**Electric suction gripper with built-in vacuum pump, for a desktop robot arm**

**Who needs it and why**
- Schools and training workshops run small six-axis arms for pick-and-place lessons. They have no compressed air, and they repair the equipment themselves.
- Volume: 1,500 a year.

**What it must do**
- Lift 0.7 kg from above, with arm accelerations up to 5 m/s².
- Hold smooth, flat objects from 40 mm across. A second cup in the box takes light objects from 20 mm.
- Grip within 1 s of the signal and release within 0.5 s.
- Not drop the object at once when an emergency stop cuts the power.
- Show when it is gripping.

**Limits**
- At most 90 mm from wrist face to cup lip, and 85 mm across, cable and its exit aside.
- At most 300 g.
- 24 V, 2.55 W running. The arm gives 0.5 A a channel.
- At most 60 dB(A) at 1 m.
- Outside no hotter than 55 °C in a 30 °C room.
- Survive a 100 N sideways bump on the rigid part of its tip and a 30 N tug at the cable.

**What it fits**
- Wrist to ISO 9409-1-50-4-M6: rim 63 mm across, bore 31.5 H7, four M6 and a 6 mm dowel on a 50 mm circle.
- The wrist's M8 eight-pole socket: supply, ground, one digital output. Nothing else may run along the arm.
- Cup fittings with G1/8 thread.
- Existing multi-cup adapters: four M3 on 52 x 18.4 mm.

**Ownership**
- Teachers change cups without tools.
- A technician replaces the pump in 20 minutes with hand tools and no soldering.

**Cost**
- €140 to make, with at most €30,000 of tooling.

The designer's answer:

**What the brief comes down to**

- Lifting: 0.7 kg x (9.8 + 5) m/s² = 10.4 N on the cup.
- Bump: 100 N on the rigid tip, at most about 72 mm from the wrist face (with the small cup's stem fitted), gives 7.2 N·m at the wrist.
- Power: 2.55 W at 24 V is 106 mA, almost all of it for the pump.
- Repair: the pump wears, so it must come out without disturbing soldered joints.

**Design decisions**

1. **One wide cup at moderate vacuum.** A three-chamber diaphragm pump rated at 55 kPa and 2 L/min suits the power limit. Counting only the 27.2 mm back of the cup, 581 mm² x 55 kPa = 32 N, three times the 10.4 N needed. The lip is 34.4 mm across, so it sits on a 40 mm object.

2. **The pump is bought complete.** At 1,500 a year, our own pump would use up the tooling money. At 5,500 rpm, 2 L/min is 364 mm³ a turn. At the worst mean working pressure, about 37 kPa, that takes 37 kPa x 364 mm³ / 2π = 2.1 mN·m before friction. The motor is rated at 2.5 and stalls at 12 mN·m. The margin is thin, so the pump maker must guarantee output and life for the whole unit.

3. **The pump lies across the tool.** It is 62.8 mm long. Standing on the axis above the cup port and its elbow, it would make the tool about 101 mm long, against the 90 allowed. Lying down, it leaves 79 mm overall. The valve lies beside it, because the two end to end would need 94 mm of the 85 allowed. The pump axis is 27 mm from the rear edge, which leaves more than 5 mm between the pump's head and the cable in the ring.

4. **The housing splits in three: flange ring, shell and base.** The wrist screws sit inside the 65 mm outline, so the ring goes on the arm first and the body follows, held by four M3 screws driven from the cup side. Shell and base in one piece would save a joint, but the pump could not go straight in: the mouth at the ring is 61.4 mm across. From the base side the room is 70 mm long.

5. **Milled aluminium for the housing.** Three more large moulds or dies would take the tooling money that the small plastic parts need. 6061-T6 also gives threads that survive repeated repair, and spreads the motor's heat. With roughly 0.017 m² of surface at 10 W/m²K, 2.55 W warms it by about 15 K. In the bump, the ring joint sees 100 N x 63 mm = 6.3 N·m, or about 66 N on the worst M3 screw, which has 4.8 mm of thread.

6. **The release valve rests in the gripping position.** Stopping the pump alone would leave the object stuck until the vacuum leaked away. A valve that vents without current would drop it at an emergency stop. This one joins cup and pump without current and vents when energised, 0.12 s after the signal rises, so that a stray pulse doesn't drop the object. When the supply is cut, the valve has no current, and the vent stays shut. The board pulls the signal's input low, and grips on a low or missing signal: if high meant grip, a broken signal wire would release the object while the power stays on, and it could fall on a hand. The price is 28 mA, 0.7 W, while the tool idles. The full vacuum pulls on the 3 mm poppet with at most 7.1 mm² x 55 kPa = 0.39 N, so the valve's spring must be specified above that.

7. **A cradle carries the works, and rubber carries the pump.** Screwing the pump to the shell would pass its vibration straight to the outside and tie every repair to the shell. Instead a moulded cradle stands on the base. The pump's two lugs sit in rubber grommets, and the motor rests in a foam sleeve between saddle and clamp. The foam is squeezed from 2 mm to 1.4. The exhaust passes a muffler and leaves by a 3.6 mm hole in the shell's flat side, near the lens. Beside the cup, a plain adapter plate would cover most of it.

8. **Cups change at one G1/8 port.** The wide cup's holder has a 31 mm rim to turn by hand. An O-ring does the sealing, squeezed by 23 %, so no high torque is needed. Its seat has a 12.5 mm mouth and the ring is 13 mm across, so it stays in place when a cup comes off. A mesh disc in the port keeps dirt from the valve. The small bellows cup has its own brass stem.

9. **The cable stays with the ring.** Its strain relief has a flange in a cross slot of the ring. A 30 N tug puts about 1.4 MPa on the flat of the flange's shoulders (30 N / 22 mm²). Slack lies in a loop on the ring's floor, so the inner plug can be reached while the body is still off.

10. **Three sockets that cannot be confused.** Cable, pump and valve each plug into the board with a different connector. The board stands on the cradle behind the flat side, where its LED lights a lens. The pump has its own resettable fuse, which trips on the 0.4 A of a stall.

**How the pieces are made**

- Flange ring, shell, base: milled from bar in two set-ups, tumbled, anodised black. Inside corners have a cutter's radius, and each pocket opens toward an end.
- Cup holder and spare stem: turned in two chuckings.
- Cradle and pump clamp: injection moulded in PA6-GF30, with draft and thin walls. The cradle needs one slide.
- Lens: moulded in polycarbonate. Strain relief: TPU, moulded over the cable.
- Wide cup: pressed in silicone and stripped out of its groove.
- Pump sleeve: cut from foam tube.
- Board: two layers, machine placed.
- Bought: pump, valve, grommets, spare cup, elbow, tubes (4 x 2 mm silicone, bent to 12 mm radius), filter, O-ring, M8 plug, connectors, screws.

**Assembly**

1. Push the sleeve on the motor and the grommets into the lugs.
2. Screw valve and board to the cradle.
3. Fit filter, retaining ring, O-ring and elbow to the base.
4. Screw the cradle to the base and push on the cup's tube.
5. Lower in the pump; fit lug screws, clamp and pump tube; plug in pump and valve. Test the vacuum with the works open.
6. Press the lens into the shell, lower the shell over the base and drive the four corner screws.
7. Bolt the ring, with its cable, to the arm. Plug the cable into the body, put the body on and drive four M3 screws.
8. Screw in the cup.

To replace a pump, take off the body and shell: eight screws in all, and the cable's inner plug. Then undo four screws, one tube and the pump's plug.

**Check against the brief**

- 0.7 kg at 5 m/s²: met at rated vacuum, 32 N against 10.4 N. Sideways, 3.5 N on the remaining 25 N needs a friction coefficient of 0.14, which silicone exceeds on dry, smooth objects.
- Objects from 40 mm: to be tested at the smallest size, since the 34.4 mm lip spreads as it flattens. From 20 mm: met, the small cup is 18.6 mm at its widest.
- Grip in 1 s: to be tested. About 4 cm³ of air at 33 cm³/s takes 0.1 to 0.2 s, plus the time for the vent to shut and the motor to start.
- Release in 0.5 s: to be tested. The vent's delay is 0.12 s.
- Holding after a power cut: to be tested. The pump's own valves and the shut vent keep the vacuum, and it leaks away in time.
- Grip indicator: missed. Without a sensor, it cannot show that an object is held. A mechanical vacuum switch on the cup's tube, which draws no current of its own, must turn on the LED; its closing level and its place have to be worked out, and it adds a joint that can leak.
- Length: met, 76.5 mm from the wrist face with the wide cup and 87.3 mm with the small one, of 90. Width: met, 74 mm of 85.
- Mass: met, about 265 g of 300 with the small cup and its stem included.
- 24 V, 2.55 W: not shown. At the pump's rated load it is 106 mA, with nothing to spare, so the pump maker must guarantee 98 mA as the most that the pump draws in use. Start: to be tested, since the motor's 0.4 A comes close to the 0.5 A allowed.
- Noise: to be tested.
- Surface temperature: to be tested, estimated at 45 °C.
- 100 N bump and 30 N tug: to be tested. The sums above cover only the ring joint and the relief's flange.
- Wrist, M8 socket and adapter holes: met, with a 31.46 mm spigot, a 63.3 mm recess, four 6.6 mm holes and the dowel's on a 50 mm circle, an eight-pole plug, and four M3 on 52 x 18.4 mm. Existing adapters: open. A plain plate on those four screws lies 62.5 mm from the wrist face (65 less the 2.5 mm recess), and the air hole in the shell's side ends at 47.3 mm (48 + 1.8 - 2.5), so it stays open. But a flat plate does not seal on the port, since it stays 1.65 mm clear of the O-ring (2 mm of recess and 1.15 mm of seat, less the 1.5 mm cord). It needs a sealed insert in the recess, which the model lacks; the buyer must tell us the adapters' shape there. G1/8: met for spigots up to 7 mm long whose shoulder covers the 12.5 mm seat and enters the 19 mm recess. Pole numbers must be matched to the arm's wiring.
- Cup change by hand: to be tested for leaks at hand torque.
- Pump change in 20 minutes: to be tested. No soldering is needed if spare pumps are supplied with leads and plug fitted.
- Cost: served by the milled housing without dies, the bought pump and valve, and small moulds only. Whether that keeps to €140 apiece, and the five moulds to €30,000, has yet to be worked out from suppliers' prices.

Accepted weak spots: there is no pressure sensor that reports to the arm, so its program does not notice a missed pick. The LED's switch will show it only to someone who is watching. There is no reservoir or separate check valve. The pump runs, and wears, whenever the arm is on and its output is off. Not accepted, but unsolved: a signal wire shorted to the supply still releases the object. Either the board must release only on a pulsed signal, or the buyer must decide on the risk to hands.

To the buyer: the model below still lacks the vacuum switch for the grip indicator. It must be in before release, and the adapters' seal and the shorted signal wire must be settled by then.

design.py (build123d, millimetres) builds the pieces and their assembly, and ends with product, the parts list, where each made piece names the folder of its shop programs. Its other words: bodies: what moves as one, the first standing still; joins: how the copies of a body hold; joints: a tree, each at 0 in the pose drawn; holds_by: the pair that keeps a setting, or hand, or load; stops: copies that meet at the end of a range; loops: pins that close a linkage; springs: their two ends; cables: drawn only; order: each copy with the way it comes from, and how far; show: about six seconds of the product at work; stands: false if it is held, hung or bolted down; mounted: what a wall, door or bench holds; beside: lies by the product; flexes: a piece that bends as the hinge; slings: cloth or cord fast to two bodies; part_of: the larger machine; in_place: wound, tied or threaded where it sits; carries: the load of its use; yearly: how many are made in a year; spec: the ratings, loads, sizes and flows of such a product; drives: what moves each axis; tools: tool points with their payload. Part 1 of 2:

FILE: design.py
"""Electric suction gripper for a desktop robot arm: pump, release valve and board in one housing.

Tool coordinates: Z runs from the arm face to the cup, X toward the cable, Y toward the indicator.
"""
import functools
from bisect import bisect
from math import atan2, cos, degrees, hypot, radians, sin, sqrt, tan

from build123d import *


# ---- Housing, outside
RING_R = 32.5
RING_H = 10.8
SEAM_Z = 53.3  # shell meets base
FACE_Z = 65
CROWN_Z = 26  # the shell's largest section
CROWN = (37, 32.7, 13)  # radius of the arched ends, half width over the flats, corner radius
SEAM = (36.7, 24.4, 10)
TAPER = 0.7  # the sides lean in toward the cup
NECK_Z, NECK_BLEND = 22.8, 20  # the cone from the ring meets the sides
SHOULDER_Z, SHOULDER_BLENDS = (27.7, 35.8), (5, 9)  # the slope down to the flats
FACE_EDGE_R = 1
PAD_X, PAD_HALF = 33.3, 5.5  # flat pad under the strain relief
POCKET_AT, POCKET_D, POCKET_Z = (11.2, 28), 6.5, 22  # pockets of the M3 screws
CORNER_AT, CORNER_SINK_D = (26.5, 19.2), 5.3  # countersunk M2.5 screws
ADAPTER_AT = (26, 9.2)  # M3 holes for multi-cup adapters
VENT_AT, VENT_D = (15, 48), 3.6  # X and Z, in the lens's side of the shell, where no adapter covers it
LENS_Z, LENS_D, LENS_DOME = 52.3, 2.6, 0.5
RECESS_D, RECESS_Z = 19, 63

# ---- Housing, inside
WRIST_D, WRIST_DEEP = 63.3, 2.5  # arm face to ISO 9409-1-50-4-M6; the recess clears the wrist's rim of 63
WRIST_SPIGOT_D, WRIST_SPIGOT_BORE = 31.46, 26  # it centres the tool in that standard's bore of 31.5 H7
ARM_CIRCLE_R, ARM_HOLE_D, ARM_DOWEL_D = 25, 6.6, 6
ARM_PAD_R, ARM_PAD_Z = 6, 6
RING_FLOOR_Z = 4
BORE_R = 30.7  # room in ring and shell
LIP_R, LIP_H, LIP_HALF = 31.55, 1.1, 23  # the ring's pilot in the shell
PILOT_PLAY, LEAD_IN = 0.05, 0.3
SCREW_BOSS_R, POCKET_BOSS_R, CORNER_BOSS_R = 3.1, 4.3, 3
ROOM_R, ROOM_HALF, ROOM_Z = 35, 22.9, 22  # oblong room in the shell
ROOM_STEPS, ROOM_STEP_HALF, ROOM_STEP_CORNER = ((17, 33.3), (14, 32.2)), 15.7, 5.2  # Z and radius under the cone
BORE_STEPS = ((27.5, 31), (30, 28.6), (32.5, 26.2), (34.5, 24.4))  # Z and half width under the shoulder
BASE_ROOM_R, BASE_FLOOR_Z = 34.05, 63.2
BASE_LIP_H, BASE_LIP_HALF = 1.2, 9  # the base's pilot in the shell
ADAPTER_BOSS_R, ADAPTER_BOSS_Z = 2.4, 60
PLATEAU_R, PLATEAU_Z = 11.5, 60
PORT_WALL_R = 8.3  # it stands over the holder's shoulder, so that tightening only squeezes it: 3.9 kN at 8 N m, on 66 mm2
PORT_BOSS_R, PORT_BOSS_Z = 6.2, 50.5
PORT_D, PORT_PITCH, PORT_CORE_D = 9.728, 0.907, 8.8  # G1/8, ISO 228
PORT_THREAD_Z, PORT_FLOOR_Z = 56, 54.4
SEAL_D, SEAL_CORD, SEAL_SEAT_DEEP = 10, 1.5, 1.15  # the O-ring is squeezed by 23 %
SEAL_MOUTH_D, DOVETAIL = 12.5, 60  # it is 13 across, and stays behind this lip when cups are changed
LENS_COLLAR, LENS_SLOT, LENS_SLOT_DEEP, LENS_BOSS_R = (3.6, 0.8), (4.6, 1.2), 1, 3.4  # the lens's collar, and its slot in the base
SHELL_HOLE_D, CORNER_HOLE_D = 3.2, 2.9
DEEP_R, SHALLOW_R = 3.2, 2.2  # inside corners for cutters of 6 and 4
RING_THREAD_DEEP, CORNER_THREAD_DEEP, BLIND_EXTRA = 5.7, 5.5, 1

# ---- Cable, strain relief and plug
CABLE_D, CABLE_Z = 3.5, 6
LOOP_AT, LOOP_R, LOOP_END = (1, 3.5), 12, 110  # slack on the ring's floor, to plug the cable in before the body is put on
RELIEF_LONG, RELIEF_ROOT, RELIEF_TIP, RELIEF_WIDE = 14.3, 9, 8.5, 9
RELIEF_SLOTS, RELIEF_SLOT, RELIEF_PITCH, RELIEF_FIRST, RELIEF_SPINE, RELIEF_CORE = 4, 1.4, 3.1, 2.8, 2.2, 6.8
NOTCH_X, NOTCH_W, NOTCH_Z, NOTCH_BOSS_R, NOTCH_GRIP = 24, 5.6, 3.5, 8, 0.1  # the neck is held over 9 of its length, so that a side pull can't tip it
RELIEF_FLANGE_X, RELIEF_FLANGE_T, RELIEF_FLANGE_W, RELIEF_FLANGE_Z, CROSS_SLOT = 28.7, 3.2, 11, 12.5, 12.2  # the flange lies in a slot, and ends behind the shell's lip
PLUG_D, PLUG_BODY, PLUG_NUT, PLUG_TAIL_AT, PLUG_TAIL = 10, 11, 8, 5.4, 20.7
PLUG_TAIL_D, PLUG_RIB_FIRST, PLUG_RIB_PITCH, PLUG_RIB_H, PLUG_RIB_W = (9.7, 7.6), 2.3, 3.3, 0.35, 0.35
KNURL_BANDS, KNURL_COUNT, KNURL_PITCH, KNURL_DEEP = (1.9, 6.1), 20, 0.85, 0.15
PLUG_AT, PLUG_TURN, PLUG_TWIST = (87.6, -13.3, 89.1), -7, 7

# ---- Holder, cup and spare cup
SPIGOT_LONG, SPIGOT_RELIEF, SPIGOT_RELIEF_D = 5.5, 1.5, 8.3  # G1/8 male, short as on air fittings: its four turns bear 9 kN, a hand draws 1.5
HOLDER_NECK_D, HOLDER_NECK = 18, 2.6
HOLDER_D, HOLDER_FRONT = 31, 8
NIPPLE_D, NIPPLE_NECK, BEAD_D, BEAD_H = 11.6, 2.4, 14, 1.8
HOLDER_KEY, KEY_PLAY, HOLDER_KEY_DEEP, HOLDER_PILOT_DEEP, AIR_BORE = 8, 0.04, 4.5, 7, 5
TOMMY_D, TOMMY_DEEP, TOMMY_TURN = 1.5, 3, -20
CUP_D, CUP_H, CUP_BACK_D, CUP_FLOOR = 34.4, 8, 27.2, 4
CUP_STRETCH, CUP_SQUEEZE = 0.6, 0.4  # on the holder's neck, and under its bead
CUP_TRAVEL, CUP_TILT = 3, 6  # the lip gives so far until the work lies on the cleats, and leans with a slanted face
STEM_FLANGE_D, STEM_FLANGE_H = 14.4, 1  # it shuts the O-ring's seat
STEM_HEX, STEM_HEX_H, STEM_NECK_D = 12, 4.4, 9.5
STEM_COLLAR_D, STEM_COLLAR_AT, STEM_COLLAR_H = 13.4, 8.3, 3
STEM_BARB_D, STEM_BARB_NECK_D, STEM_BARB_H, STEM_BORE = 7.6, 6, 5, 3.5
SPARE_LIP_D, SPARE_FOLD_D, SPARE_NECK_D, SPARE_H = 15.6, 18.6, 11, 15.5
SPARE_AT, SPARE_TURN, SPARE_LEAN, SPARE_ROLL = (65.1, -25.55, 59.5), 5.5, 5.7, 0

# ---- Pump: bought complete and life-tested; three chambers worked by a wobble plate. U runs along the shaft from the motor's face
PUMP_X, PUMP_Z = 1.5, 27
LUG_U, LUG_Y, LUG_R, LUG_T, LUG_NECK = 13, 18.1, 4.2, 1.5, 7  # two mounting lugs
MOTOR_D, MOTOR_LONG, MOTOR_BOSS_D, MOTOR_BOSS_H, MOTOR_SCREW_R = 24.4, 30.8, 6.4, 1.6, 8.5  # size 370
MOTOR_TAG_R, MOTOR_TAG_H, MOTOR_THREAD, MOTOR_SCREW_LONG = 7, 2, 2, 3
SHAFT_D, SHAFT_FLAT, SHAFT_U = 2, 0.5, 4.8  # the flat lies 0.5 from the axis
HEAD_R, HEAD_WALL, HEAD_FLOOR = 13.5, 1.4, 1.6
CARRIER_U, PLATE_U, GASKET_U, CAP_U, CAP_TOP_U = 16.6, 19.5, 21.2, 22, 27.5  # the stack
TIE_R, TIE_BOSS_D, TIE_HEAD_D, TIE_LONG = 11.2, 4.4, 3.8, 19  # three countersunk tapping screws
PEG_D, PEG_TURN, PEG_DOWN, BREATHER = 1.5, 22, 1.2, (2, 1)
WOBBLE, PIVOT_U = 14, 15.4  # the pin leans so far, and crosses the shaft's axis here
BALL_R, BALL_PLAY, BALL_POST_R = 1.25, 0.03, 1.6  # a greased steel ball at the pivot takes the vacuum's pull on the wobble plate
PIN_D, PIN_LONG, PIN_FOOT, PIN_PLAY, PIN_FLOAT = 1.5, 8, -10.2, 0.05, 0.3
PIN_KNURL_D, PIN_GRIP = 1.65, 0.05
ECCENTRIC_LONG, ECCENTRIC_WIDE, ECCENTRIC_OFF, ECCENTRIC_U, ECCENTRIC_TOP = 6.6, 4.2, 1, 2, -5.9  # its top from the pivot
CHAMBER_R, CHAMBER_D, CHAMBER_WALL, FOLD = 6.5, 9.1, 0.35, 2
PISTON_D, PISTON_TOP, PISTON_HEAD, PISTON_FOOT_D, BUTTON_NECK_D, BUTTON_D = 6.6, 1.5, 1.3, 4.4, 3, 4.2
SPIDER_Z, SPIDER_T, SPIDER_HUB_D, SPIDER_HUB_Z = -4, 1.5, 4.4, -5.4  # the wobble plate, from the pivot
FLANGE_R, FLANGE_T, FLANGE_SEAT = 6, 1.3, 1  # the diaphragm's rim is squeezed by nearly a quarter
PORT_HOLE_D, INLET_R, OUTLET_R, UMBRELLA_D, UMBRELLA_STEM_D = 1.1, 1.9, 2.7, 5.6, 1.5
OUTLET_VALVE_D, OUTLET_VALVE_T, OUTLET_PEG_D, OUTLET_PEG_H, OUTLET_POST_R = 7.2, 0.5, 1.2, 1.3, 1.6
FILLER_H, VALVE_LIFT = 0.6, 25  # the valves open by so many degrees
GASKET_T, GASKET_R = 1, 12.4  # it is squeezed by a fifth
OUTLET_ROOM_R, GALLERY_R, GALLERY_TOP_U = 4.1, (5.3, 9), 26.3
NOZZLE_U, NOZZLE_ROOT, NOZZLE_END, NOZZLE_BORE = 25.5, 8.4, 18.8, (1.3, 1.5)
MUFFLER_D, MUFFLER_T, MUFFLER_CUP_D = 9.6, 2.5, 9
TAPPING_D, TAPPING_HOLE_D, TAPPING_PILOT_D, TAPPING_DEEP = 2.2, 2.5, 1.75, 8.5
DRAFT, ROOT_R, PLAY = 1, 0.3, 0.1  # moulded pieces; the play of their seats, on each side
RIB_R, RIB_BITE = 0.25, 0.1  # crush ribs in press fits
STEM_STRETCH = 0.2  # rubber stems are so much shorter than the plates that they button through

# ---- Valve, tubes, filter, cradle and board
VALVE_X, VALVE_Y, VALVE_W, VALVE_H = -22, -15.5, 13, 15
VALVE_YOKE, VALVE_BODY, VALVE_PORT_OFF, VALVE_SHEET, VALVE_STROKE = 17, 26, 4.5, 1.2, 0.6
VALVE_SPRING, VALVE_THREAD = (9, 13), 2
PLUNGER_D, BOBBIN_BORE, YOKE_HOLE_D, POLE_GAP = 5.2, 5.3, 5.4, 0.05  # the plunger stops so far short of the core, and does not stick to it
ROD_D, ROD_BORE, ROD_GRIP, SPRING_POCKET_D = 1.4, 1.5, 3, 3.4  # the poppet's push rod
POPPET_D, VENT_SEAT_D = 3, 2.4  # so small that the spring holds the vent shut, and lifts the poppet off the pump's port, under the full vacuum
ROD_NECK_D, ROD_NECK = 1, 2.4  # the rod's neck leaves the vent's seat free
VALVE_SCREWS = [(-15.65, -11.5), (-8.5, -11.5)]
BARB_D, BARB_BEAD_D, BARB_BORE, BARB_LONG, BARB_GAP = 2.4, 2.8, 1.5, 5, 0.3
TUBE_D, TUBE_BORE, TUBE_BEND_R = 4, 2, 12  # bends of three diameters; under the full vacuum this tube kinks at a radius of 4.6
ELBOW_SIDE, ELBOW_H, ELBOW_HEAD, ELBOW_THREAD, ELBOW_SEAL_T = 7, 7.5, 2, 3.5, 0.5  # a miniature fitting's stud: it strips at 4 kN
ELBOW_TURN, ELBOW_WINDOW = 60, 11  # its barb points past the cradle's front foot
FILTER_D, FILTER_T, FILTER_RING_H = 8.6, 0.3, 0.8
CRADLE_X, CRADLE_HALF, CRADLE_WALL, CRADLE_TOP_Z = -18.5, 20.9, 1.5, 29.6
DECK_X, DECK_HALF, DECK_Z, DECK_T = (-25.2, 20.5), 15.9, 43, 2
SADDLE_R, PUMP_ROOM_R, RIB_PITCH, RIB_HALF = 13.6, 14.5, 5.7, 15
PILLAR_Z, PILLAR_Y, PILLAR_D, PILLAR_CORE = 28.5, 18, 5.4, (2.6, 5)  # for the clamp
POST_D, POST_CORE = 7.6, (4.4, 8)  # for the pump's lugs
GROMMET_D, GROMMET_GROOVE_D, GROMMET_BORE, GROMMET_H, GROMMET_SQUEEZE = 9, 6, 4, 4.5, 0.15  # each flange is squeezed by a tenth
LUG_SCREW_LONG, LUG_WASHER = 8, (7, 0.6)
LEDGE_Z, LEDGE_HALF, FOOT_X, FOOT_LONG, FOOT_HALF, FOOT_THREAD_DEEP = 55.5, 3.5, (-16, 14.5), 10, 5.1, 5.3
SLEEVE_BORE, SLEEVE_T, SLEEVE_LONG = 24, 2, 27  # it butts on the pump's head; the saddle squeezes the foam by 30 %
CLAMP_LONG, CLAMP_HALF, EAR_T, EAR_WIDE = 12, 15.7, 2, 5.8
CLAMP_DRAFT = 4  # the mould's halves shut on each other along the strap's edges
BOARD_AT, BOARD_WIDE, BOARD_LONG, BOARD_Y, BOARD_T, BOARD_CORNER = (-3, 38), 24, 38, 16.2, 1.2, 1  # upright on the cradle's side; its places are X and Z
BOARD_SCREWS, BOARD_BOSS_D, BOARD_PILOT_DEEP = [(-8, 40), (2, 40)], 4.4, 6
BOARD_PEGS, BOARD_PEG_H = [(-12.9, 32), (6.9, 40)], 2
CABLE_SOCKET, PUMP_SOCKET, VALVE_SOCKET, SOCKET_Z = 4.1, -3.6, -10.6, 23.85  # side entry, open toward the shell's mouth
POLE_PITCH, SOCKET_H, SOCKET_W, MATED_H, LEAD_D = 1.25, 4.05, 4.25, 7.15, 0.9  # JST GH, for cable and pump
SH_PITCH, SH_LONG, SH_H, SH_W, SH_MATED_H, SH_LEAD_D = 1, 4, 4.25, 2.9, 6.25, 0.8  # JST SH, for the valve: the pump's plug is too large for it, so the leads can't be swapped
SH_PLUG, SH_PLUG_H, SH_RIBS, SH_RIBS_Y = (2.4, 1.9), 5, (3, 0.6), -0.4  # its plug, and the guide ribs low on its sides

AXIS_H = CROWN[1]
UP = (Align.CENTER, Align.CENTER, Align.MIN)
DOWN = (Align.CENTER, Align.CENTER, Align.MAX)


def four(at):
    """A place and its mirror images in X and Y."""
    return [(sx * at[0], sy * at[1]) for sx, sy in ((1, 1), (-1, 1), (-1, -1), (1, -1))]


def polar(r, angle):
    return r * cos(radians(angle)), r * sin(radians(angle))


def level(z):
    return Plane.XY.offset(z)


ARM_HOLES = [polar(ARM_CIRCLE_R, a) for a in (45, 135, 225, 315)]
ARM_DOWEL = (-ARM_CIRCLE_R, 0)
CHAMBER_TURNS = (0, 120, 240)
CHAMBERS = [polar(CHAMBER_R, a) for a in CHAMBER_TURNS]
TIES = [polar(TIE_R, a + 60) for a in CHAMBER_TURNS]
PEGS = [polar(TIE_R, a + 60 + PEG_TURN) for a in CHAMBER_TURNS]
PILOT_R = (TAPPING_PILOT_D / 2 + 0.045, TAPPING_PILOT_D / 2 - 0.045)  # a cored pilot hole at its mouth and its floor
MOTOR_SCREWS = [(0, MOTOR_SCREW_R), (0, -MOTOR_SCREW_R)]
LEAN = Location((0, 0, PIVOT_U), (0, WOBBLE, 0))  # the wobble plate in the pump
VALVE_Z = DECK_Z + VALVE_H / 2
CUP_PORT_Z, PUMP_PORT_Z = VALVE_Z - VALVE_PORT_OFF, VALVE_Z + VALVE_PORT_OFF
PUMP_ROLL = degrees(atan2(-VALVE_Y, PUMP_PORT_Z - PUMP_Z))  # the pump's inlet points at the valve's port
FOOT_SCREWS = [(x, 0) for x in FOOT_X]
PILLARS = [(CRADLE_X, s * PILLAR_Y) for s in (1, -1)]
POSTS = [(PUMP_X + LUG_U, s * LUG_Y) for s in (1, -1)]
POST_SEAT_Z, POST_TOP_Z = (PUMP_Z + s * (GROMMET_H / 2 - GROMMET_SQUEEZE) for s in (1, -1))
SH_Z = SOCKET_Z - SOCKET_H + SH_H  # the three sockets' mouths lie in line
SEAL_FLOOR_D = SEAL_MOUTH_D + 2 * SEAL_SEAT_DEEP / tan(radians(DOVETAIL))


# ======== The skin
def oblong_radius(section, angle):
    """From the axis to the outline of a circle with two flats and rounded corners."""
    r, half, corner = section
    cy = half - corner
    cx = sqrt((r - corner) ** 2 - cy ** 2)
    ux, uy = (abs(v) for v in polar(1, angle))
    if atan2(uy, ux) <= atan2(cy, cx):
        return r
    if atan2(uy, ux) >= atan2(half, cx):
        return half / uy
    return cx * ux + cy * uy + sqrt(corner ** 2 - (cx * uy - cy * ux) ** 2)


@functools.cache
def guide(corners, radii):
    """A rounded polyline of (Z, offset), as a function of Z."""
    with BuildLine() as line:
        FilletPolyline(*corners, radius=radii)
    points = sorted((p.X, p.Y) for p in line.wire().positions([k / 600 for k in range(601)]))

    def at(z):
        k = min(max(bisect(points, (z,)), 1), len(points) - 1)
        (z0, v0), (z1, v1) = points[k - 1], points[k]
        return v0 + (v1 - v0) * (z - z0) / (z1 - z0)
    return at


def skin_radius(angle, z):
    """The shell swells from the ring's circle to the crown, then falls over the shoulder to the oblong of the seam."""
    swell, fall = CROWN[0] - RING_R, CROWN[1] - SEAM[1]
    neck = guide(((RING_H, 0), (NECK_Z, swell), (SEAM_Z, swell)), NECK_BLEND)(z) / swell
    shoulder = guide(((RING_H, 0), (SHOULDER_Z[0], 0), (SHOULDER_Z[1], fall), (SEAM_Z, fall)), SHOULDER_BLENDS)(z) / fall
    upper = RING_R + (oblong_radius(CROWN, angle) - RING_R) * neck
    lower = oblong_radius(tuple(v + (SEAM_Z - z) * tan(radians(TAPER)) for v in SEAM), angle)
    return upper + (lower - upper) * shoulder


@functools.cache
def shell_skin(rows=35, spokes=72):
    sections = []
    for k in range(rows):
        z = RING_H + (SEAM_Z - RING_H) * k / (rows - 1)
        points = [Vector(*polar(skin_radius(a, z), a), z) for a in (360 * i / spokes for i in range(spokes))]
        sections.append(Wire([Edge.make_spline(points, periodic=True, parameters=list(range(spokes + 1)))]))
    return Solid.make_loft(sections)


def room(r, half, bosses, corner):
    """A milled pocket: a circle between two flats, less bosses (places, radius), with the cutter's radius in each corner."""
    with BuildSketch() as pocket:
        Circle(r - corner)
        Rectangle(2 * r, 2 * (half - corner), mode=Mode.INTERSECT)
        for places, radius in bosses:
            with Locations(places):
                Circle(radius + corner, mode=Mode.SUBTRACT)
        offset(amount=corner)
    return pocket.sketch


def edges_at(builder, z):
    """The edges that lie flat at a height."""
    return builder.edges().filter_by(lambda e: all(abs((e @ t).Z - z) < 1e-4 for t in (0, 0.4, 1)))


def sink(sketch, z0, z1):
    """Mills a sketch out of the part in hand, between two heights."""
    extrude(Pos(0, 0, min(z0, z1)) * sketch, abs(z1 - z0), dir=(0, 0, 1), mode=Mode.SUBTRACT)


# ======== Housing
def relief_seat():
    """The notch for the strain relief's neck, and the slot across it for its flange."""
    with BuildSketch() as seat:
        SlotCenterPoint((PAD_X, 0), (NOTCH_X, 0), NOTCH_W)
        with Locations((RELIEF_FLANGE_X, 0)):
            SlotOverall(CROSS_SLOT, RELIEF_FLANGE_T, rotation=90)
    return seat.sketch


def ring_rooms():
    """The ring's pockets, down to the pads and down to the floor."""
    bosses = [(four(POCKET_AT), SCREW_BOSS_R), ([(BORE_R, 0)], NOTCH_BOSS_R)]
    return room(BORE_R, RING_R, bosses, SHALLOW_R), room(BORE_R, RING_R, bosses + [(ARM_HOLES + [ARM_DOWEL], ARM_PAD_R)], SHALLOW_R)


def make_flange_ring():
    with BuildPart() as ring:
        with BuildSketch() as outline:
            Circle(RING_R)
            Polygon((PAD_X, -PAD_HALF), (PAD_X, PAD_HALF), (PAD_X - 5, PAD_HALF + 4), (PAD_X - 5, -PAD_HALF - 4), align=None)
            fillet(outline.vertices().group_by(Axis.X)[-2], DEEP_R)
            fillet(outline.vertices().group_by(Axis.X)[-1], 1)
        extrude(amount=RING_H)
        with BuildSketch(level(RING_H)):  # pilot
            Circle(LIP_R)
            Circle(BORE_R, mode=Mode.SUBTRACT)
            Rectangle(2 * RING_R, 2 * LIP_HALF, mode=Mode.INTERSECT)
        extrude(amount=LIP_H)
        chamfer(ring.edges().group_by(Axis.Z)[-1].filter_by(GeomType.CIRCLE).group_by(SortBy.RADIUS)[-1], LEAD_IN)
        for sketch, floor in zip(ring_rooms(), (ARM_PAD_Z, RING_FLOOR_Z)):
            sink(sketch, floor, RING_H)
        sink(relief_seat(), NOTCH_Z, RING_H + LIP_H)
        with BuildSketch():  # the wrist's recess, round the spigot
            Circle(WRIST_D / 2)
            Circle(WRIST_SPIGOT_D / 2, mode=Mode.SUBTRACT)
            Circle(WRIST_SPIGOT_BORE / 2)
        extrude(amount=WRIST_DEEP, mode=Mode.SUBTRACT)
        chamfer(edges_at(ring, 0).filter_by(GeomType.CIRCLE).filter_by(lambda e: abs(2 * e.radius - WRIST_SPIGOT_D) < 0.01), LEAD_IN)
        with Locations(ARM_HOLES):
            Cylinder(ARM_HOLE_D / 2, ARM_PAD_Z, align=UP, mode=Mode.SUBTRACT)
        with Locations(ARM_DOWEL):
            Cylinder(ARM_DOWEL_D / 2, ARM_PAD_Z, align=UP, mode=Mode.SUBTRACT)
        with Locations(level(RING_H)), Locations(four(POCKET_AT)):  # M3
            Hole(1.5, RING_THREAD_DEEP)
            Hole(1.25, RING_THREAD_DEEP + BLIND_EXTRA)
    return ring.part


def rooms_from_ring():
    """The shell's pockets that open toward the ring, each with the Z of its floor."""
    screws, pockets = (four(POCKET_AT), SCREW_BOSS_R), (four(POCKET_AT), POCKET_BOSS_R)
    return [(room(LIP_R + PILOT_PLAY, RING_R, [screws], DEEP_R), RING_H + LIP_H + 0.2), (room(BORE_R, RING_R, [screws], DEEP_R), POCKET_Z - 2),
            *[(room(BORE_R, half, [pockets], DEEP_R), z) for z, half in BORE_STEPS]]


def rooms_from_base():
    """The shell's pockets that open toward the base, each with the Z of its floor."""
    return [(room(ROOM_R, ROOM_HALF, [(four(CORNER_AT), CORNER_BOSS_R)], DEEP_R), ROOM_Z),
            *[(room(r, ROOM_STEP_HALF, [], ROOM_STEP_CORNER), z) for z, r in ROOM_STEPS]]


def make_shell():
    with BuildPart() as shell:
        add(shell_skin())
        for mouth, rooms in ((RING_H - 1, rooms_from_ring()), (SEAM_Z + 1, rooms_from_base())):
            for sketch, floor in rooms:
                sink(sketch, mouth, floor)
                mouth = floor
        with Locations(level(POCKET_Z)), Locations(four(POCKET_AT)):
            Cylinder(POCKET_D / 2, SEAM_Z, align=UP, mode=Mode.SUBTRACT)
            Cylinder(SHELL_HOLE_D / 2, POCKET_Z, align=DOWN, mode=Mode.SUBTRACT)
        with Locations(level(SEAM_Z)), Locations(four(CORNER_AT)):  # M2.5
            Cylinder(1.25, CORNER_THREAD_DEEP, align=DOWN, mode=Mode.SUBTRACT)
            Cylinder(1.025, CORNER_THREAD_DEEP + BLIND_EXTRA, align=DOWN, mode=Mode.SUBTRACT)
        with Locations((0, SEAM[1], LENS_Z)):
            Cylinder(LENS_D / 2, 6, rotation=(90, 0, 0), mode=Mode.SUBTRACT)
        with Locations((VENT_AT[0], SEAM[1], VENT_AT[1])):
            Cylinder(VENT_D / 2, 6, rotation=(90, 0, 0), mode=Mode.SUBTRACT)
    return shell.part


def lens_slot():
    with BuildSketch() as slot, Locations((0, ROOM_HALF - LENS_COLLAR[1] / 2)):
        SlotOverall(*LENS_SLOT)
    return slot.sketch


def make_base():
    with BuildPart() as base:
        with BuildSketch(level(SEAM_Z)) as outline:
            Circle(SEAM[0])
            Rectangle(2 * SEAM[0] + 1, 2 * SEAM[1], mode=Mode.INTERSECT)
            fillet(outline.vertices().filter_by(lambda v: abs(v.Y) > 1), SEAM[2])
        extrude(amount=FACE_Z - SEAM_Z, taper=TAPER)
        fillet(base.faces().sort_by(Axis.Z)[-1].edges(), FACE_EDGE_R)
        sink(room(BASE_ROOM_R, ROOM_HALF, [(four(CORNER_AT), CORNER_BOSS_R + 0.2), ([(0, ROOM_HALF)], LENS_BOSS_R)], SHALLOW_R), SEAM_Z, BASE_FLOOR_Z)
        sink(lens_slot(), SEAM_Z, SEAM_Z + LENS_SLOT_DEEP)
        for radius, top in ((PLATEAU_R, PLATEAU_Z), (PORT_WALL_R, LEDGE_Z)):  # the port's boss, with a ledge for each foot of the cradle
            with BuildSketch(level(BASE_FLOOR_Z)) as island:
                Circle(radius)
                SlotCenterPoint((sum(FOOT_X) / 2, 0), (FOOT_X[1] + 1, 0), 2 * LEDGE_HALF)
                fillet(island.vertices().filter_by(lambda v: abs(v.Y) > 1 and abs(v.X) < radius), SHALLOW_R)
            extrude(amount=top - BASE_FLOOR_Z)
        with Locations(level(ADAPTER_BOSS_Z)), Locations(four(ADAPTER_AT)):
            Cylinder(ADAPTER_BOSS_R, BASE_FLOOR_Z - ADAPTER_BOSS_Z, align=UP)
        with BuildSketch(level(SEAM_Z)):  # pilot
            Circle(ROOM_R - PILOT_PLAY)
            Circle(BASE_ROOM_R, mode=Mode.SUBTRACT)
            Rectangle(2 * SEAM[0], 2 * BASE_LIP_HALF, mode=Mode.INTERSECT)
        extrude(amount=-BASE_LIP_H)
        chamfer(base.edges().group_by(Axis.Z)[0].filter_by(GeomType.CIRCLE).group_by(SortBy.RADIUS)[-1], LEAD_IN)
        with Locations(level(PORT_BOSS_Z)):
            Cylinder(PORT_BOSS_R, LEDGE_Z - PORT_BOSS_Z, align=UP)
            Cylinder(2.5, PORT_FLOOR_Z - PORT_BOSS_Z, align=UP, mode=Mode.SUBTRACT)  # M5 for the elbow
        with Locations(level(LEDGE_Z)), Locations(FOOT_SCREWS):  # M2.5
            Cylinder(1.25, FOOT_THREAD_DEEP, align=UP, mode=Mode.SUBTRACT)
            Cylinder(1.025, FOOT_THREAD_DEEP + BLIND_EXTRA, align=UP, mode=Mode.SUBTRACT)
        with Locations(level(RECESS_Z)):  # the O-ring's dovetail seat
            Cone(SEAL_FLOOR_D / 2, SEAL_MOUTH_D / 2, SEAL_SEAT_DEEP, align=DOWN, mode=Mode.SUBTRACT)
        with Locations(level(FACE_Z)):
            Hole(PORT_D / 2, FACE_Z - PORT_THREAD_Z)
            Hole(PORT_CORE_D / 2, FACE_Z - PORT_FLOOR_Z)
            with Locations(four(CORNER_AT)):
                CounterSinkHole(CORNER_HOLE_D / 2, CORNER_SINK_D / 2, FACE_Z - SEAM_Z, 90)
            with Locations(four(ADAPTER_AT)):  # M3
                Hole(1.5, FACE_Z - ADAPTER_BOSS_Z)
            Hole(RECESS_D / 2, FACE_Z - RECESS_Z)
    return base.part


def make_lens():
    r, wall = LENS_D / 2 + 0.02, SEAM[1] - ROOM_HALF
    with BuildPart() as lens:
        with BuildSketch(Plane.XZ):
            with BuildLine():
                Polyline((0, wall + LENS_DOME), (0, 0), (r, 0), (r, wall))
                TangentArc((0, wall + LENS_DOME), (r, wall), tangent=(1, 0))
            make_face()
        revolve(axis=Axis.Z)
        split(bisect_by=Plane.XZ.offset(LENS_Z - SEAM_Z))  # flat, which the base bears on
        with PolarLocations(LENS_D / 2 + RIB_BITE - RIB_R, 3, 30):  # crush ribs
            Cylinder(RIB_R, wall - 0.4, align=UP)
        Cylinder(LENS_COLLAR[0] / 2, LENS_COLLAR[1], align=DOWN)  # the collar is trapped in the base's slot
    return lens.part


def make_strain_relief():
    """Moulded over the cable. X runs along it from the ring's pad, Y along the tool's axis; the mould parts at Z = 0."""
    low, back = NOTCH_Z - CABLE_Z, NOTCH_X - PAD_X
    with BuildPart() as relief:
        with BuildSketch(), Locations((RELIEF_FLANGE_X - PAD_X, low)):  # inner flange
            Rectangle(RELIEF_FLANGE_T, RELIEF_FLANGE_Z - NOTCH_Z, align=(Align.CENTER, Align.MIN))
        extrude(amount=RELIEF_FLANGE_W / 2, taper=DRAFT)
        fillet(relief.faces().sort_by(Axis.Z)[-1].edges().filter_by(Axis.Y), 1.2)
        with BuildSketch(), Locations((back, low)):  # neck
            Rectangle(0.1 - back, RING_H - NOTCH_Z, align=Align.MIN)
        extrude(amount=NOTCH_W / 2 + NOTCH_GRIP, taper=DRAFT)
        with BuildSketch():
            Polygon((0, -RELIEF_ROOT / 2), (RELIEF_LONG, -RELIEF_TIP / 2), (RELIEF_LONG, RELIEF_TIP / 2), (0, RELIEF_ROOT / 2), align=None)
        extrude(amount=RELIEF_WIDE / 2, taper=DRAFT)
        fillet(edges_at(relief, RELIEF_WIDE / 2).filter_by(lambda e: e.center().X > 1), 0.5)
        for inner, floor in ((RELIEF_CORE, RELIEF_SPINE), (RELIEF_SPINE, RELIEF_CORE)):  # grooves round each corner leave a core, and a spine on each side
            with BuildSketch(level(floor / 2)):
                with Locations([(RELIEF_FIRST + k * RELIEF_PITCH, s * (inner / 2 + 2)) for k in range(RELIEF_SLOTS) for s in (1, -1)]):
                    Rectangle(RELIEF_SLOT + floor * tan(radians(DRAFT)), 4)
            extrude(amount=4, taper=-DRAFT, mode=Mode.SUBTRACT)
        mirror(about=Plane.XY)
        Cylinder(CABLE_D / 2, 3 * RELIEF_LONG, rotation=(0, 90, 0), mode=Mode.SUBTRACT)
    return relief.part


def make_plug_body():
    """M8 plug to IEC 61076-2-104, eight poles; Z is the mating axis, the cable leaves along X."""
    with BuildPart() as plug:
        Cylinder(PLUG_D / 2, PLUG_BODY, align=UP)
        fillet(edges_at(plug, 0), 0.3)
        with Locations([(-0.7 * PLUG_RIB_H, 0, PLUG_RIB_FIRST + k * PLUG_RIB_PITCH) for k in range(3)]):  # grip ribs, which fade toward the tail
            Cylinder(PLUG_D / 2 + 0.3 * PLUG_RIB_H, PLUG_RIB_W)
        with BuildSketch(level(PLUG_TAIL_AT)):  # tail, with a low bead and a chamfer at its end
            root, tip = PLUG_TAIL_D[0] / 2, PLUG_TAIL_D[1] / 2
            Polygon((0, 0), (PLUG_TAIL, 0), (PLUG_TAIL, tip - 0.6), (PLUG_TAIL - 0.7, tip + 0.15), (PLUG_TAIL - 1, tip + 0.15), (PLUG_TAIL - 1.1, tip + 0.05), (0, root), align=None)
        revolve(axis=Axis((0, 0, PLUG_TAIL_AT), (1, 0, 0)))
        with BuildSketch(level(PLUG_BODY)):  # contact carrier
            Circle(2.7)
        extrude(amount=PLUG_NUT - 0.3)
        with Locations(level(PLUG_BODY + PLUG_NUT - 0.3)), Locations([(0, 0)] + [polar(1.7, 45 * k) for k in range(1, 8)]):
            Hole(0.35, 4)
    return plug.part


def make_plug_nut():
    with BuildPart() as nut:
        with BuildSketch(Plane.XZ):
            r = PLUG_D / 2
            Polygon((2.75, 0), (r - 0.2, 0), (r, 0.2), (r, 3.5), (r - 0.25, 3.75), (r - 0.25, 4.25), (r, 4.5), (r, PLUG_NUT - 0.3),
                    (r - 0.3, PLUG_NUT), (4, PLUG_NUT), (4, 2), (2.75, 2), align=None)
        revolve(axis=Axis.Z)
        rows = [Pos(0, 0, z + k * KNURL_PITCH) * Rot(0, 0, k * 180 / KNURL_COUNT) for z in KNURL_BANDS for k in (-1, 0, 1)]
        with Locations(rows), PolarLocations(r, KNURL_COUNT):  # two bands of diamond knurl
            Box(2 * KNURL_DEEP, KNURL_PITCH, KNURL_PITCH, rotation=(45, 0, 0), mode=Mode.SUBTRACT)
    return nut.part


# ======== Holder and cups
def spigot():
    """Outline of a G1/8 male thread (ISO 228) that ends at a shoulder on z = 0."""
    r, root = PORT_D / 2, SPIGOT_RELIEF_D / 2
    return [(root, -SPIGOT_LONG), (r, -SPIGOT_LONG + r - root), (r, -SPIGOT_RELIEF), (root, -SPIGOT_RELIEF), (root, 0)]


def holder_outline():
    r, bead, top = HOLDER_D / 2, HOLDER_FRONT + NIPPLE_NECK, HOLDER_FRONT + NIPPLE_NECK + BEAD_H
    return spigot() + [(HOLDER_NECK_D / 2 - 0.3, 0), (HOLDER_NECK_D / 2, 0.3), (HOLDER_NECK_D / 2, HOLDER_NECK), (r - 0.3, HOLDER_NECK), (r, HOLDER_NECK + 0.3),
                       (r, HOLDER_FRONT - 0.3), (r - 0.3, HOLDER_FRONT), (NIPPLE_D / 2, HOLDER_FRONT), (NIPPLE_D / 2, bead), (BEAD_D / 2, bead),
                       (BEAD_D / 2, top - 1), (BEAD_D / 2 - 1, top)]


def make_cup_holder():
    outline = holder_outline()
    top = outline[-1][1]
    with BuildPart() as holder:
        with BuildSketch(Plane.XZ):
            Polygon((AIR_BORE / 2, -SPIGOT_LONG), *outline, (HOLDER_KEY / 2, top), (HOLDER_KEY / 2, top - HOLDER_PILOT_DEEP), (AIR_BORE / 2, top - HOLDER_PILOT_DEEP), align=None)
        revolve(axis=Axis.Z)
        with BuildSketch(level(top)):  # socket for a hex key
            RegularPolygon((HOLDER_KEY + KEY_PLAY) / 2, 6, major_radius=False)
        extrude(amount=-HOLDER_KEY_DEEP, mode=Mode.SUBTRACT)
        with Locations(Plane.YZ.offset(HOLDER_D / 2)), Locations((0, (HOLDER_NECK + HOLDER_FRONT) / 2)):  # hole for a tommy bar
            Hole(TOMMY_D / 2, TOMMY_DEEP)
    return holder.part


def make_wide_cup():
    """The back lies on z = 0; the bore is stretched over the holder's bead."""
    r, back, bore, cleat, step = CUP_D / 2, CUP_BACK_D / 2, (NIPPLE_D - CUP_STRETCH) / 2, CUP_H - CUP_TRAVEL, NIPPLE_NECK + CUP_SQUEEZE
    with BuildPart() as cup:
        with BuildSketch(Plane.XZ):
            Polygon((bore, 0), (back, 0), (back, 1.2), (back - 0.6, 1.7), (back - 0.6, 2.5), (r, CUP_H - 0.3), (r, CUP_H), (r - 1.2, CUP_H),
                    (back - 0.1, cleat + 0.8), (back - 0.7, CUP_FLOOR), (BEAD_D / 2 + 0.1, CUP_FLOOR), (BEAD_D / 2 + 0.1, step), (bore, step), align=None)
        revolve(axis=Axis.Z)
        with BuildSketch(level(CUP_FLOOR)):  # cleats: four arcs inside, twelve blocks outside
            Circle(back - 0.2)
            Circle(back - 2.3, mode=Mode.SUBTRACT)
            with PolarLocations(back - 1, 12, 15):
                Rectangle(4, 2, mode=Mode.SUBTRACT)
            Circle(9.8)
            Circle(BEAD_D / 2 + 0.4, mode=Mode.SUBTRACT)
            with PolarLocations(8.6, 4):
                Rectangle(3.6, 2.6, mode=Mode.SUBTRACT)
        extrude(amount=cleat - CUP_FLOOR)
    return cup.part


def stem_outline():
    flange, collar, r = STEM_FLANGE_D / 2, STEM_COLLAR_AT + STEM_COLLAR_H, STEM_COLLAR_D / 2
    top = collar + STEM_BARB_H
    return spigot() + [(flange - 0.2, 0), (flange, 0.2), (flange, STEM_HEX_H), (STEM_NECK_D / 2, STEM_HEX_H),
                       (STEM_NECK_D / 2, STEM_COLLAR_AT), (r - 0.3, STEM_COLLAR_AT), (r, STEM_COLLAR_AT + 0.3), (r, collar - 0.3), (r - 0.3, collar),
                       (STEM_BARB_NECK_D / 2, collar), (STEM_BARB_NECK_D / 2, top - 2), (STEM_BARB_D / 2, top - 2), (STEM_BARB_D / 2, top - 1.2), (STEM_BARB_NECK_D / 2 - 0.3, top)]


def make_spare_stem():
    outline = stem_outline()
    with BuildPart() as stem:
        with BuildSketch(Plane.XZ):
            Polygon((STEM_BORE / 2, -SPIGOT_LONG), *outline, (STEM_BORE / 2, outline[-1][1]), align=None)
        revolve(axis=Axis.Z)
        with BuildSketch(level(STEM_FLANGE_H)):
            Circle(STEM_HEX)
            RegularPolygon(STEM_HEX / 2, 6, major_radius=False, mode=Mode.SUBTRACT)
        extrude(amount=STEM_HEX_H - STEM_FLANGE_H, mode=Mode.SUBTRACT)
    return stem.part


def make_spare_cup():
    neck, fold, lip, bore = SPARE_NECK_D / 2, SPARE_FOLD_D / 2, SPARE_LIP_D / 2, STEM_BARB_NECK_D / 2 - 0.1
    with BuildPart() as cup:
        with BuildSketch(Plane.XZ) as wall:
            Polygon((bore, 0), (neck, 0), (neck, 5.6), (fold + 0.3, 9), (neck, 12.6), (lip, SPARE_H - 0.3), (lip, SPARE_H), (lip - 0.6, SPARE_H), (neck - 1.1, 12.6),
                    (fold - 1.2, 9), (STEM_BARB_D / 2 + 0.1, 5.6), (STEM_BARB_D / 2 + 0.1, STEM_BARB_H - 2), (bore, STEM_BARB_H - 2), align=None)
            fillet(wall.vertices().sort_by(Axis.X)[-1], 0.7)
        revolve(axis=Axis.Z)
    return cup.part


# ======== Pump, in its own coordinates: Z along the shaft from the motor's face, the inlet toward X
def make_motor():
    with BuildPart() as motor:
        Cylinder(MOTOR_D / 2, MOTOR_LONG, align=DOWN)
        fillet(motor.edges().filter_by(GeomType.CIRCLE), 0.8)
        Cylinder(MOTOR_BOSS_D / 2, MOTOR_BOSS_H, align=UP)
        with Locations((0, 0, -MOTOR_LONG)):
            Cylinder(MOTOR_BOSS_D / 2, 1.2, align=DOWN)
            with PolarLocations(MOTOR_TAG_R, 2, 90 - PUMP_ROLL):
                Box(0.4, 2, MOTOR_TAG_H, align=DOWN)
        with Locations((0, 0, -4)):
            Cylinder(8.7, MOTOR_LONG - 7, align=DOWN, mode=Mode.SUBTRACT)
        with Locations((0, 0, -MOTOR_LONG)):  # two sintered bushes
            Cylinder(SHAFT_D / 2 + 0.015, MOTOR_LONG + MOTOR_BOSS_H, align=UP, mode=Mode.SUBTRACT)
        with Locations(MOTOR_SCREWS):
            Cylinder(1.5, MOTOR_THREAD, align=DOWN, mode=Mode.SUBTRACT)
    return motor.part


def make_motor_rotor():
    with BuildPart() as rotor:
        with BuildSketch(Plane.XZ):  # shaft, commutator, armature and thrust washers
            r, back = SHAFT_D / 2, 3.1 - MOTOR_LONG
            Polygon((0, 0.2 - MOTOR_LONG), (r, 0.2 - MOTOR_LONG), (r, back), (2.4, back), (2.4, back + 4.5), (8.3, back + 5.5), (8.3, -6.5), (2, -5), (2, -4.1),
                    (r, -4.1), (r, SHAFT_U - 0.2), (r - 0.2, SHAFT_U), (0, SHAFT_U), align=None)
        revolve(axis=Axis.Z)
        with Locations((-SHAFT_FLAT - 1, 0, ECCENTRIC_U - 0.1)):
            Box(2, 3, SHAFT_U, align=UP, mode=Mode.SUBTRACT)
    return rotor.part


def make_crank_housing():
    lean = tan(radians(DRAFT))
    with BuildPart() as housing:
        Cone(HEAD_R - CARRIER_U * lean, HEAD_R, CARRIER_U, align=UP)
        with BuildSketch(Plane.YZ.rotated((0, 0, -PUMP_ROLL))), Locations((0, LUG_U)):  # lugs
            Rectangle(2 * LUG_Y, LUG_NECK)
            with GridLocations(2 * LUG_Y, 1, 2, 1):
                Circle(LUG_R)
                Circle(GROMMET_GROOVE_D / 2, mode=Mode.SUBTRACT)
        extrude(amount=LUG_T / 2, both=True)
        with BuildSketch(level(CARRIER_U)) as inside:
            Circle(HEAD_R - HEAD_WALL)
            with Locations(TIES):
                Circle(TIE_BOSS_D / 2 - 0.2, mode=Mode.SUBTRACT)
            fillet(inside.vertices().filter_by(lambda v: abs(v.Y) > 0.1), 0.6)
        extrude(amount=HEAD_FLOOR - CARRIER_U, taper=DRAFT, mode=Mode.SUBTRACT)
        fillet(edges_at(housing, HEAD_FLOOR), ROOT_R)
        Cylinder(MOTOR_BOSS_D / 2 + PLAY, HEAD_FLOOR, align=UP, mode=Mode.SUBTRACT)
        with Locations(MOTOR_SCREWS):
            Cylinder(1.7, HEAD_FLOOR, align=UP, mode=Mode.SUBTRACT)
        with Locations(level(CARRIER_U)):
            with Locations(TIES):
                Cone(*PILOT_R[::-1], TAPPING_DEEP, align=DOWN, mode=Mode.SUBTRACT)
            with Locations((HEAD_R, 0)):  # breather
                Box(4, *BREATHER, align=DOWN, mode=Mode.SUBTRACT)
    return housing.part


def eccentric_blank():
    with BuildPart() as eccentric:
        with BuildSketch(level(ECCENTRIC_U)), Locations((-ECCENTRIC_OFF, 0)):
            SlotOverall(ECCENTRIC_LONG, ECCENTRIC_WIDE)
        extrude(amount=PIVOT_U - ECCENTRIC_U, taper=DRAFT)
        split(bisect_by=Plane(LEAN).offset(ECCENTRIC_TOP), keep=Keep.BOTTOM)  # square to the pin
        with BuildSketch(level(ECCENTRIC_U)):  # tight on the shaft; two crush ribs press its flat home
            Circle(SHAFT_D / 2 - 0.02)
            with Locations((-SHAFT_FLAT - 1, 0)):
                Rectangle(2, 3, mode=Mode.SUBTRACT)
            with Locations([polar(SHAFT_D / 2 - RIB_BITE + RIB_R, a) for a in (45, -45)]):
                Circle(RIB_R, mode=Mode.SUBTRACT)
        extrude(amount=SHAFT_U - ECCENTRIC_U, mode=Mode.SUBTRACT)
    return eccentric.part


def make_eccentric():
    with BuildPart() as eccentric:
        add(eccentric_blank())
        with Locations(LEAN * Pos(0, 0, PIN_FOOT - PIN_FLOAT)):  # the pin's greased bearing
            Cylinder((PIN_D + PIN_PLAY) / 2, PIN_LONG, align=UP, mode=Mode.SUBTRACT)
    return eccentric.part


def make_wobble_plate():
    """Z along the pin, from the pivot."""
    with BuildPart() as plate:
        with BuildSketch(level(SPIDER_Z)):
            Circle(SPIDER_HUB_D / 2 + 1.8)
            with PolarLocations(CHAMBER_R / 2, 3):
                SlotCenterToCenter(CHAMBER_R, BUTTON_NECK_D + 2.6)
            with Locations(CHAMBERS):
                Circle(BUTTON_NECK_D / 2, mode=Mode.SUBTRACT)
        extrude(amount=SPIDER_T)
        Cylinder(SPIDER_HUB_D / 2, -SPIDER_HUB_Z, align=DOWN)
        Sphere(BALL_R + BALL_PLAY, mode=Mode.SUBTRACT)
        with Locations(level(PIN_FOOT)):
            Cylinder((PIN_D - PIN_GRIP) / 2, PIN_LONG, align=UP, mode=Mode.SUBTRACT)
    return plate.part


def make_pivot_ball():
    with BuildPart() as ball:
        Sphere(BALL_R)
    return ball.part


def trefoil(r):
    with BuildSketch() as outline:
        Circle(CHAMBER_R)
        with Locations(CHAMBERS):
            Circle(r)
    return outline.sketch


def piston_top(plate):
    """For the chamber on X. It slants on the wobble plate, and so lies level at the end of its stroke."""
    return Plane(plate * Pos(CHAMBER_R, 0, PISTON_TOP) * Rot(0, WOBBLE, 0))


def cup_section(plate, angle, steps=8):
    """Points round the rubber of a cup, from the piston's top over the rim to the piston's foot. The wall folds as the piston rises."""
    top, out, up, half = piston_top(plate), Vector(polar(1, angle)), Vector(0, 0, 1), CHAMBER_WALL / 2
    mouth = Vector(CHAMBER_R, 0, PLATE_U - FLANGE_SEAT + 0.1) + out * (CHAMBER_D / 2 + half - 0.05)
    end, drawn = (plane.from_local_coords(out * PISTON_D / 2 - up * half) for plane in (top, piston_top(LEAN)))
    chord, drop = (end - mouth).length, mouth.Z - end.Z
    legs = max(FOLD * (drawn - mouth).length - chord, 1.03 * chord)
    wall = Edge.make_bezier(mouth, mouth - up * (legs ** 2 - chord ** 2) / (2 * (legs - drop)), end)
    inner, outer = ([wall @ t + (wall % t).cross(up.cross(out)).normalized() * side * half for t in (k / steps for k in range(steps + 1))] for side in (-1, 1))
    waist, foot = top.from_local_coords(out * PISTON_FOOT_D / 2 - up * PISTON_HEAD), plate * Pos(CHAMBER_R, 0, SPIDER_Z + SPIDER_T) * Pos(out * PISTON_FOOT_D / 2)
    return [inner.pop().project_to_plane(top), *inner[::-1], mouth + up / 2, *outer, waist, foot.position]

def diaphragm_cup(plate, spokes=16):
    rings = zip(*(cup_section(plate, 360 * k / spokes) for k in range(spokes)))
    with BuildPart() as cup:
        add(Solid.make_loft([Wire([Edge.make_spline(list(ring), periodic=True, parameters=list(range(spokes + 1)))]) for ring in rings], ruled=True))
        piston, neck, button = plate * Pos(CHAMBER_R, 0), BUTTON_NECK_D / 2, SPIDER_Z + STEM_STRETCH
        with BuildSketch(Plane(piston * Location(Plane.XZ))):  # neck and button
            Polygon((0, SPIDER_Z + SPIDER_T + 0.5), (neck, SPIDER_Z + SPIDER_T + 0.5), (neck, button), (BUTTON_D / 2, button), (neck - 0.3, SPIDER_Z - 1.4), (0, SPIDER_Z - 1.4), align=None)
        revolve(axis=Axis(piston))
    return cup.part


def make_diaphragm():
    with BuildPart() as diaphragm:
        with BuildSketch(level(PLATE_U - FLANGE_SEAT)):
            add(trefoil(FLANGE_R))
            with Locations(CHAMBERS):
                Circle(CHAMBER_D / 2, mode=Mode.SUBTRACT)
        extrude(amount=FLANGE_T)
        for turn in CHAMBER_TURNS:
            add(Rot(0, 0, turn) * diaphragm_cup(Rot(0, 0, -turn) * LEAN * Rot(0, 0, turn)))
    return diaphragm.part


def make_carrier():
    with BuildPart() as carrier:
        with BuildSketch(level(CARRIER_U)):
            Circle(HEAD_R)
            with Locations(CHAMBERS):
                Circle(CHAMBER_D / 2 + CHAMBER_WALL, mode=Mode.SUBTRACT)
            with Locations(TIES):
                Circle(TAPPING_HOLE_D / 2, mode=Mode.SUBTRACT)
        extrude(amount=PLATE_U - CARRIER_U)
        sink(trefoil(FLANGE_R + 2 * PLAY), PLATE_U - FLANGE_SEAT, PLATE_U)
        with BuildSketch(level(CARRIER_U - PEG_DOWN)), Locations(PEGS):  # below, they stand just inside the housing's wall; above, they centre plate and cap
            Circle(PEG_D / 2)
        extrude(amount=CAP_U + 1.5 - CARRIER_U + PEG_DOWN)
        chamfer(carrier.edges().group_by(Axis.Z)[-1] + carrier.edges().group_by(Axis.Z)[0], 0.3)
        with Locations(level(CARRIER_U)):  # post, with the ball's seat
            Cylinder(BALL_POST_R, CARRIER_U - PIVOT_U - BALL_R / 2, align=DOWN)
        with Locations(level(PIVOT_U)):
            Sphere(BALL_R, mode=Mode.SUBTRACT)
    return carrier.part


def make_valve_plate():
    with BuildPart() as plate:
        with BuildSketch(level(PLATE_U)):
            Circle(HEAD_R)
            with Locations(TIES):
                Circle(TAPPING_HOLE_D / 2, mode=Mode.SUBTRACT)
            with Locations(PEGS):
                Circle(PEG_D / 2 + PLAY, mode=Mode.SUBTRACT)
            with PolarLocations(OUTLET_R, 3):
                Circle(PORT_HOLE_D / 2, mode=Mode.SUBTRACT)
            with PolarLocations(CHAMBER_R, 3):
                Circle(UMBRELLA_STEM_D / 2, mode=Mode.SUBTRACT)
                with Locations([polar(INLET_R, a) for a in (-65, 0, 65)]):
                    Circle(PORT_HOLE_D / 2, mode=Mode.SUBTRACT)
        extrude(amount=GASKET_U - PLATE_U)
        with BuildSketch(level(GASKET_U)):  # this rim sets the gasket's squeeze
            Circle(HEAD_R)
            Circle(GASKET_R + 0.3, mode=Mode.SUBTRACT)
        extrude(amount=CAP_U - GASKET_U)
        with BuildSketch(level(PLATE_U)):  # a ring round each inlet valve fills the chamber's dead room, and leaves the outlet free
            with Locations(CHAMBERS):
                Circle(CHAMBER_D / 2 - 0.25)
                Circle(UMBRELLA_D / 2 + 0.3, mode=Mode.SUBTRACT)
            with PolarLocations(OUTLET_R, 3):
                Rectangle(2.6, 2, mode=Mode.SUBTRACT)
        extrude(amount=-FILLER_H)
        with Locations(level(GASKET_U)):  # this peg centres the outlet valve
            Cone(OUTLET_PEG_D / 2, OUTLET_PEG_D / 2 - 0.1, OUTLET_PEG_H, align=UP)
    return plate.part


def make_inlet_valve():
    through = GASKET_U - PLATE_U - STEM_STRETCH
    with BuildPart() as umbrella:
        with BuildSketch(Plane.XZ):
            r = UMBRELLA_STEM_D / 2
            Polygon((0, -0.65), (r, -0.65), (UMBRELLA_D / 2, -0.5), (UMBRELLA_D / 2, 0), (r, 0), (r, through), (r + 0.3, through), (r - 0.2, through + 1.3), (0, through + 1.3), align=None)
        revolve(axis=Axis.Z)
    return umbrella.part


def make_outlet_valve():
    with BuildPart() as disc:
        Cylinder(OUTLET_VALVE_D / 2, OUTLET_VALVE_T, align=UP)
        Cylinder(OUTLET_PEG_D / 2, OUTLET_VALVE_T, align=UP, mode=Mode.SUBTRACT)
    return disc.part


def make_cap_gasket():
    with BuildPart() as gasket:
        with BuildSketch() as outline:
            Circle(GASKET_R)
            Circle(GALLERY_R[1], mode=Mode.SUBTRACT)
            Circle(GALLERY_R[0])
            with PolarLocations(sum(GALLERY_R) / 2, 3, 60):
                Rectangle(5, 2.4)
            fillet([v for v in outline.vertices() if abs(v.Y) > 0.1], 0.5)
            Circle(OUTLET_ROOM_R, mode=Mode.SUBTRACT)
            with PolarLocations(TIE_R + 1, 3, 60):
                SlotCenterToCenter(2, TAPPING_HOLE_D, mode=Mode.SUBTRACT)
            with Locations(PEGS):
                Circle(PEG_D / 2 + PLAY, mode=Mode.SUBTRACT)
        extrude(amount=GASKET_T)
    return gasket.part


def barb(end):
    """Outline of a nozzle for a tube of 2 bore, from the axis; its tip lies at end."""
    with BuildSketch() as outline:
        r = BARB_D / 2
        Polygon((0, 0), (0, r), (end - 2.2, r), (end - 2, BARB_BEAD_D / 2), (end, r - 0.15), (end, 0), align=None)
    return outline.sketch


def make_pump_cap():
    flange, dome = CAP_U + HEAD_FLOOR, GALLERY_R[1] + HEAD_WALL
    with BuildPart() as cap:
        with BuildSketch(level(CAP_U)):
            Circle(HEAD_R)
        extrude(amount=HEAD_FLOOR)
        with BuildSketch(level(flange)):
            Circle(dome)
            with Locations(TIES):
                Circle(TIE_BOSS_D / 2)
        extrude(amount=CAP_TOP_U - flange, taper=DRAFT)
        revolve(Pos(GALLERY_R[1], 0, NOZZLE_U) * barb(NOZZLE_END - GALLERY_R[1]), Axis((0, 0, NOZZLE_U), (1, 0, 0)))
        with BuildSketch(level(flange)):  # web under the nozzle
            Circle(HEAD_R)
            with Locations((HEAD_R, 0)):
                Rectangle(2 * (HEAD_R - GALLERY_R[1]), BARB_D + 0.1, mode=Mode.INTERSECT)
        extrude(amount=NOZZLE_U - flange)
        with BuildSketch(level(CAP_TOP_U)):  # cup for the muffler
            Circle(MUFFLER_CUP_D / 2 + 1.1)
            Circle(MUFFLER_CUP_D / 2, mode=Mode.SUBTRACT)
        extrude(amount=MUFFLER_T - 0.2)
        for outer, inner in (GALLERY_R[::-1], (OUTLET_ROOM_R, OUTLET_POST_R)):  # inlet gallery and outlet room
            with BuildSketch(Plane.XZ):
                lean = (GALLERY_TOP_U - CAP_U) * tan(radians(DRAFT))
                Polygon((inner, CAP_U), (outer, CAP_U), (outer - lean, GALLERY_TOP_U), (inner + lean, GALLERY_TOP_U), align=None)
                fillet(vertices().group_by(Axis.Y)[-1], ROOT_R)
            revolve(axis=Axis.Z, mode=Mode.SUBTRACT)
        with Locations(level(CAP_U)):  # the post presses the outlet valve on its seat
            Cylinder(OUTLET_POST_R, CAP_U - GASKET_U - 0.7 * OUTLET_VALVE_T, align=DOWN)
        with Locations(level(GASKET_U)):
            Cylinder(OUTLET_PEG_D / 2 + PLAY, OUTLET_PEG_H + 0.5, align=UP, mode=Mode.SUBTRACT)
        with Locations(Plane.YZ.offset(NOZZLE_END)), Locations((0, NOZZLE_U)):
            Cone(NOZZLE_BORE[0] / 2, NOZZLE_BORE[1] / 2, NOZZLE_END - NOZZLE_ROOT, align=DOWN, mode=Mode.SUBTRACT)
        with Locations(level(CAP_TOP_U)):
            with PolarLocations((OUTLET_POST_R + OUTLET_ROOM_R) / 2, 3, 60):  # exhaust
                Cylinder(0.75, CAP_TOP_U - GALLERY_TOP_U, align=DOWN, mode=Mode.SUBTRACT)
            with Locations(TIES):
                CounterSinkHole(TAPPING_HOLE_D / 2, TIE_HEAD_D / 2, CAP_TOP_U - CAP_U, 90)
        with Locations(level(CAP_U)), Locations(PEGS):
            Cylinder(PEG_D / 2 + PLAY, HEAD_FLOOR, align=UP, mode=Mode.SUBTRACT)
    return cap.part


def make_muffler():
    with BuildPart() as muffler:
        Cylinder(MUFFLER_D / 2, MUFFLER_T, align=UP)
    return muffler.part


def make_pump_sleeve():
    with BuildPart() as sleeve:
        Cylinder(SLEEVE_BORE / 2 + SLEEVE_T, SLEEVE_LONG)
        Cylinder(SLEEVE_BORE / 2, SLEEVE_LONG, mode=Mode.SUBTRACT)
    return sleeve.part


def make_grommet():
    with BuildPart() as grommet:
        with BuildSketch(Plane.XZ) as section:
            with Locations(((GROMMET_D + GROMMET_BORE) / 4, 0)):
                Rectangle((GROMMET_D - GROMMET_BORE) / 2, GROMMET_H)
            fillet(section.vertices().group_by(Axis.X)[-1], 0.6)
            fillet(section.vertices().group_by(Axis.X)[0], 0.3)
            with Locations((GROMMET_D / 2, 0)):
                Rectangle(GROMMET_D - GROMMET_GROOVE_D, LUG_T, mode=Mode.SUBTRACT)
        revolve(axis=Axis.Z)
    return grommet.part


# ======== Cradle and clamp, in tool coordinates
def board_seat():
    """The plane that the board lies on; its X is the tool's, and its Y runs against the tool's Z."""
    return Plane((0, BOARD_Y, 0), x_dir=(1, 0, 0), z_dir=(0, 1, 0))
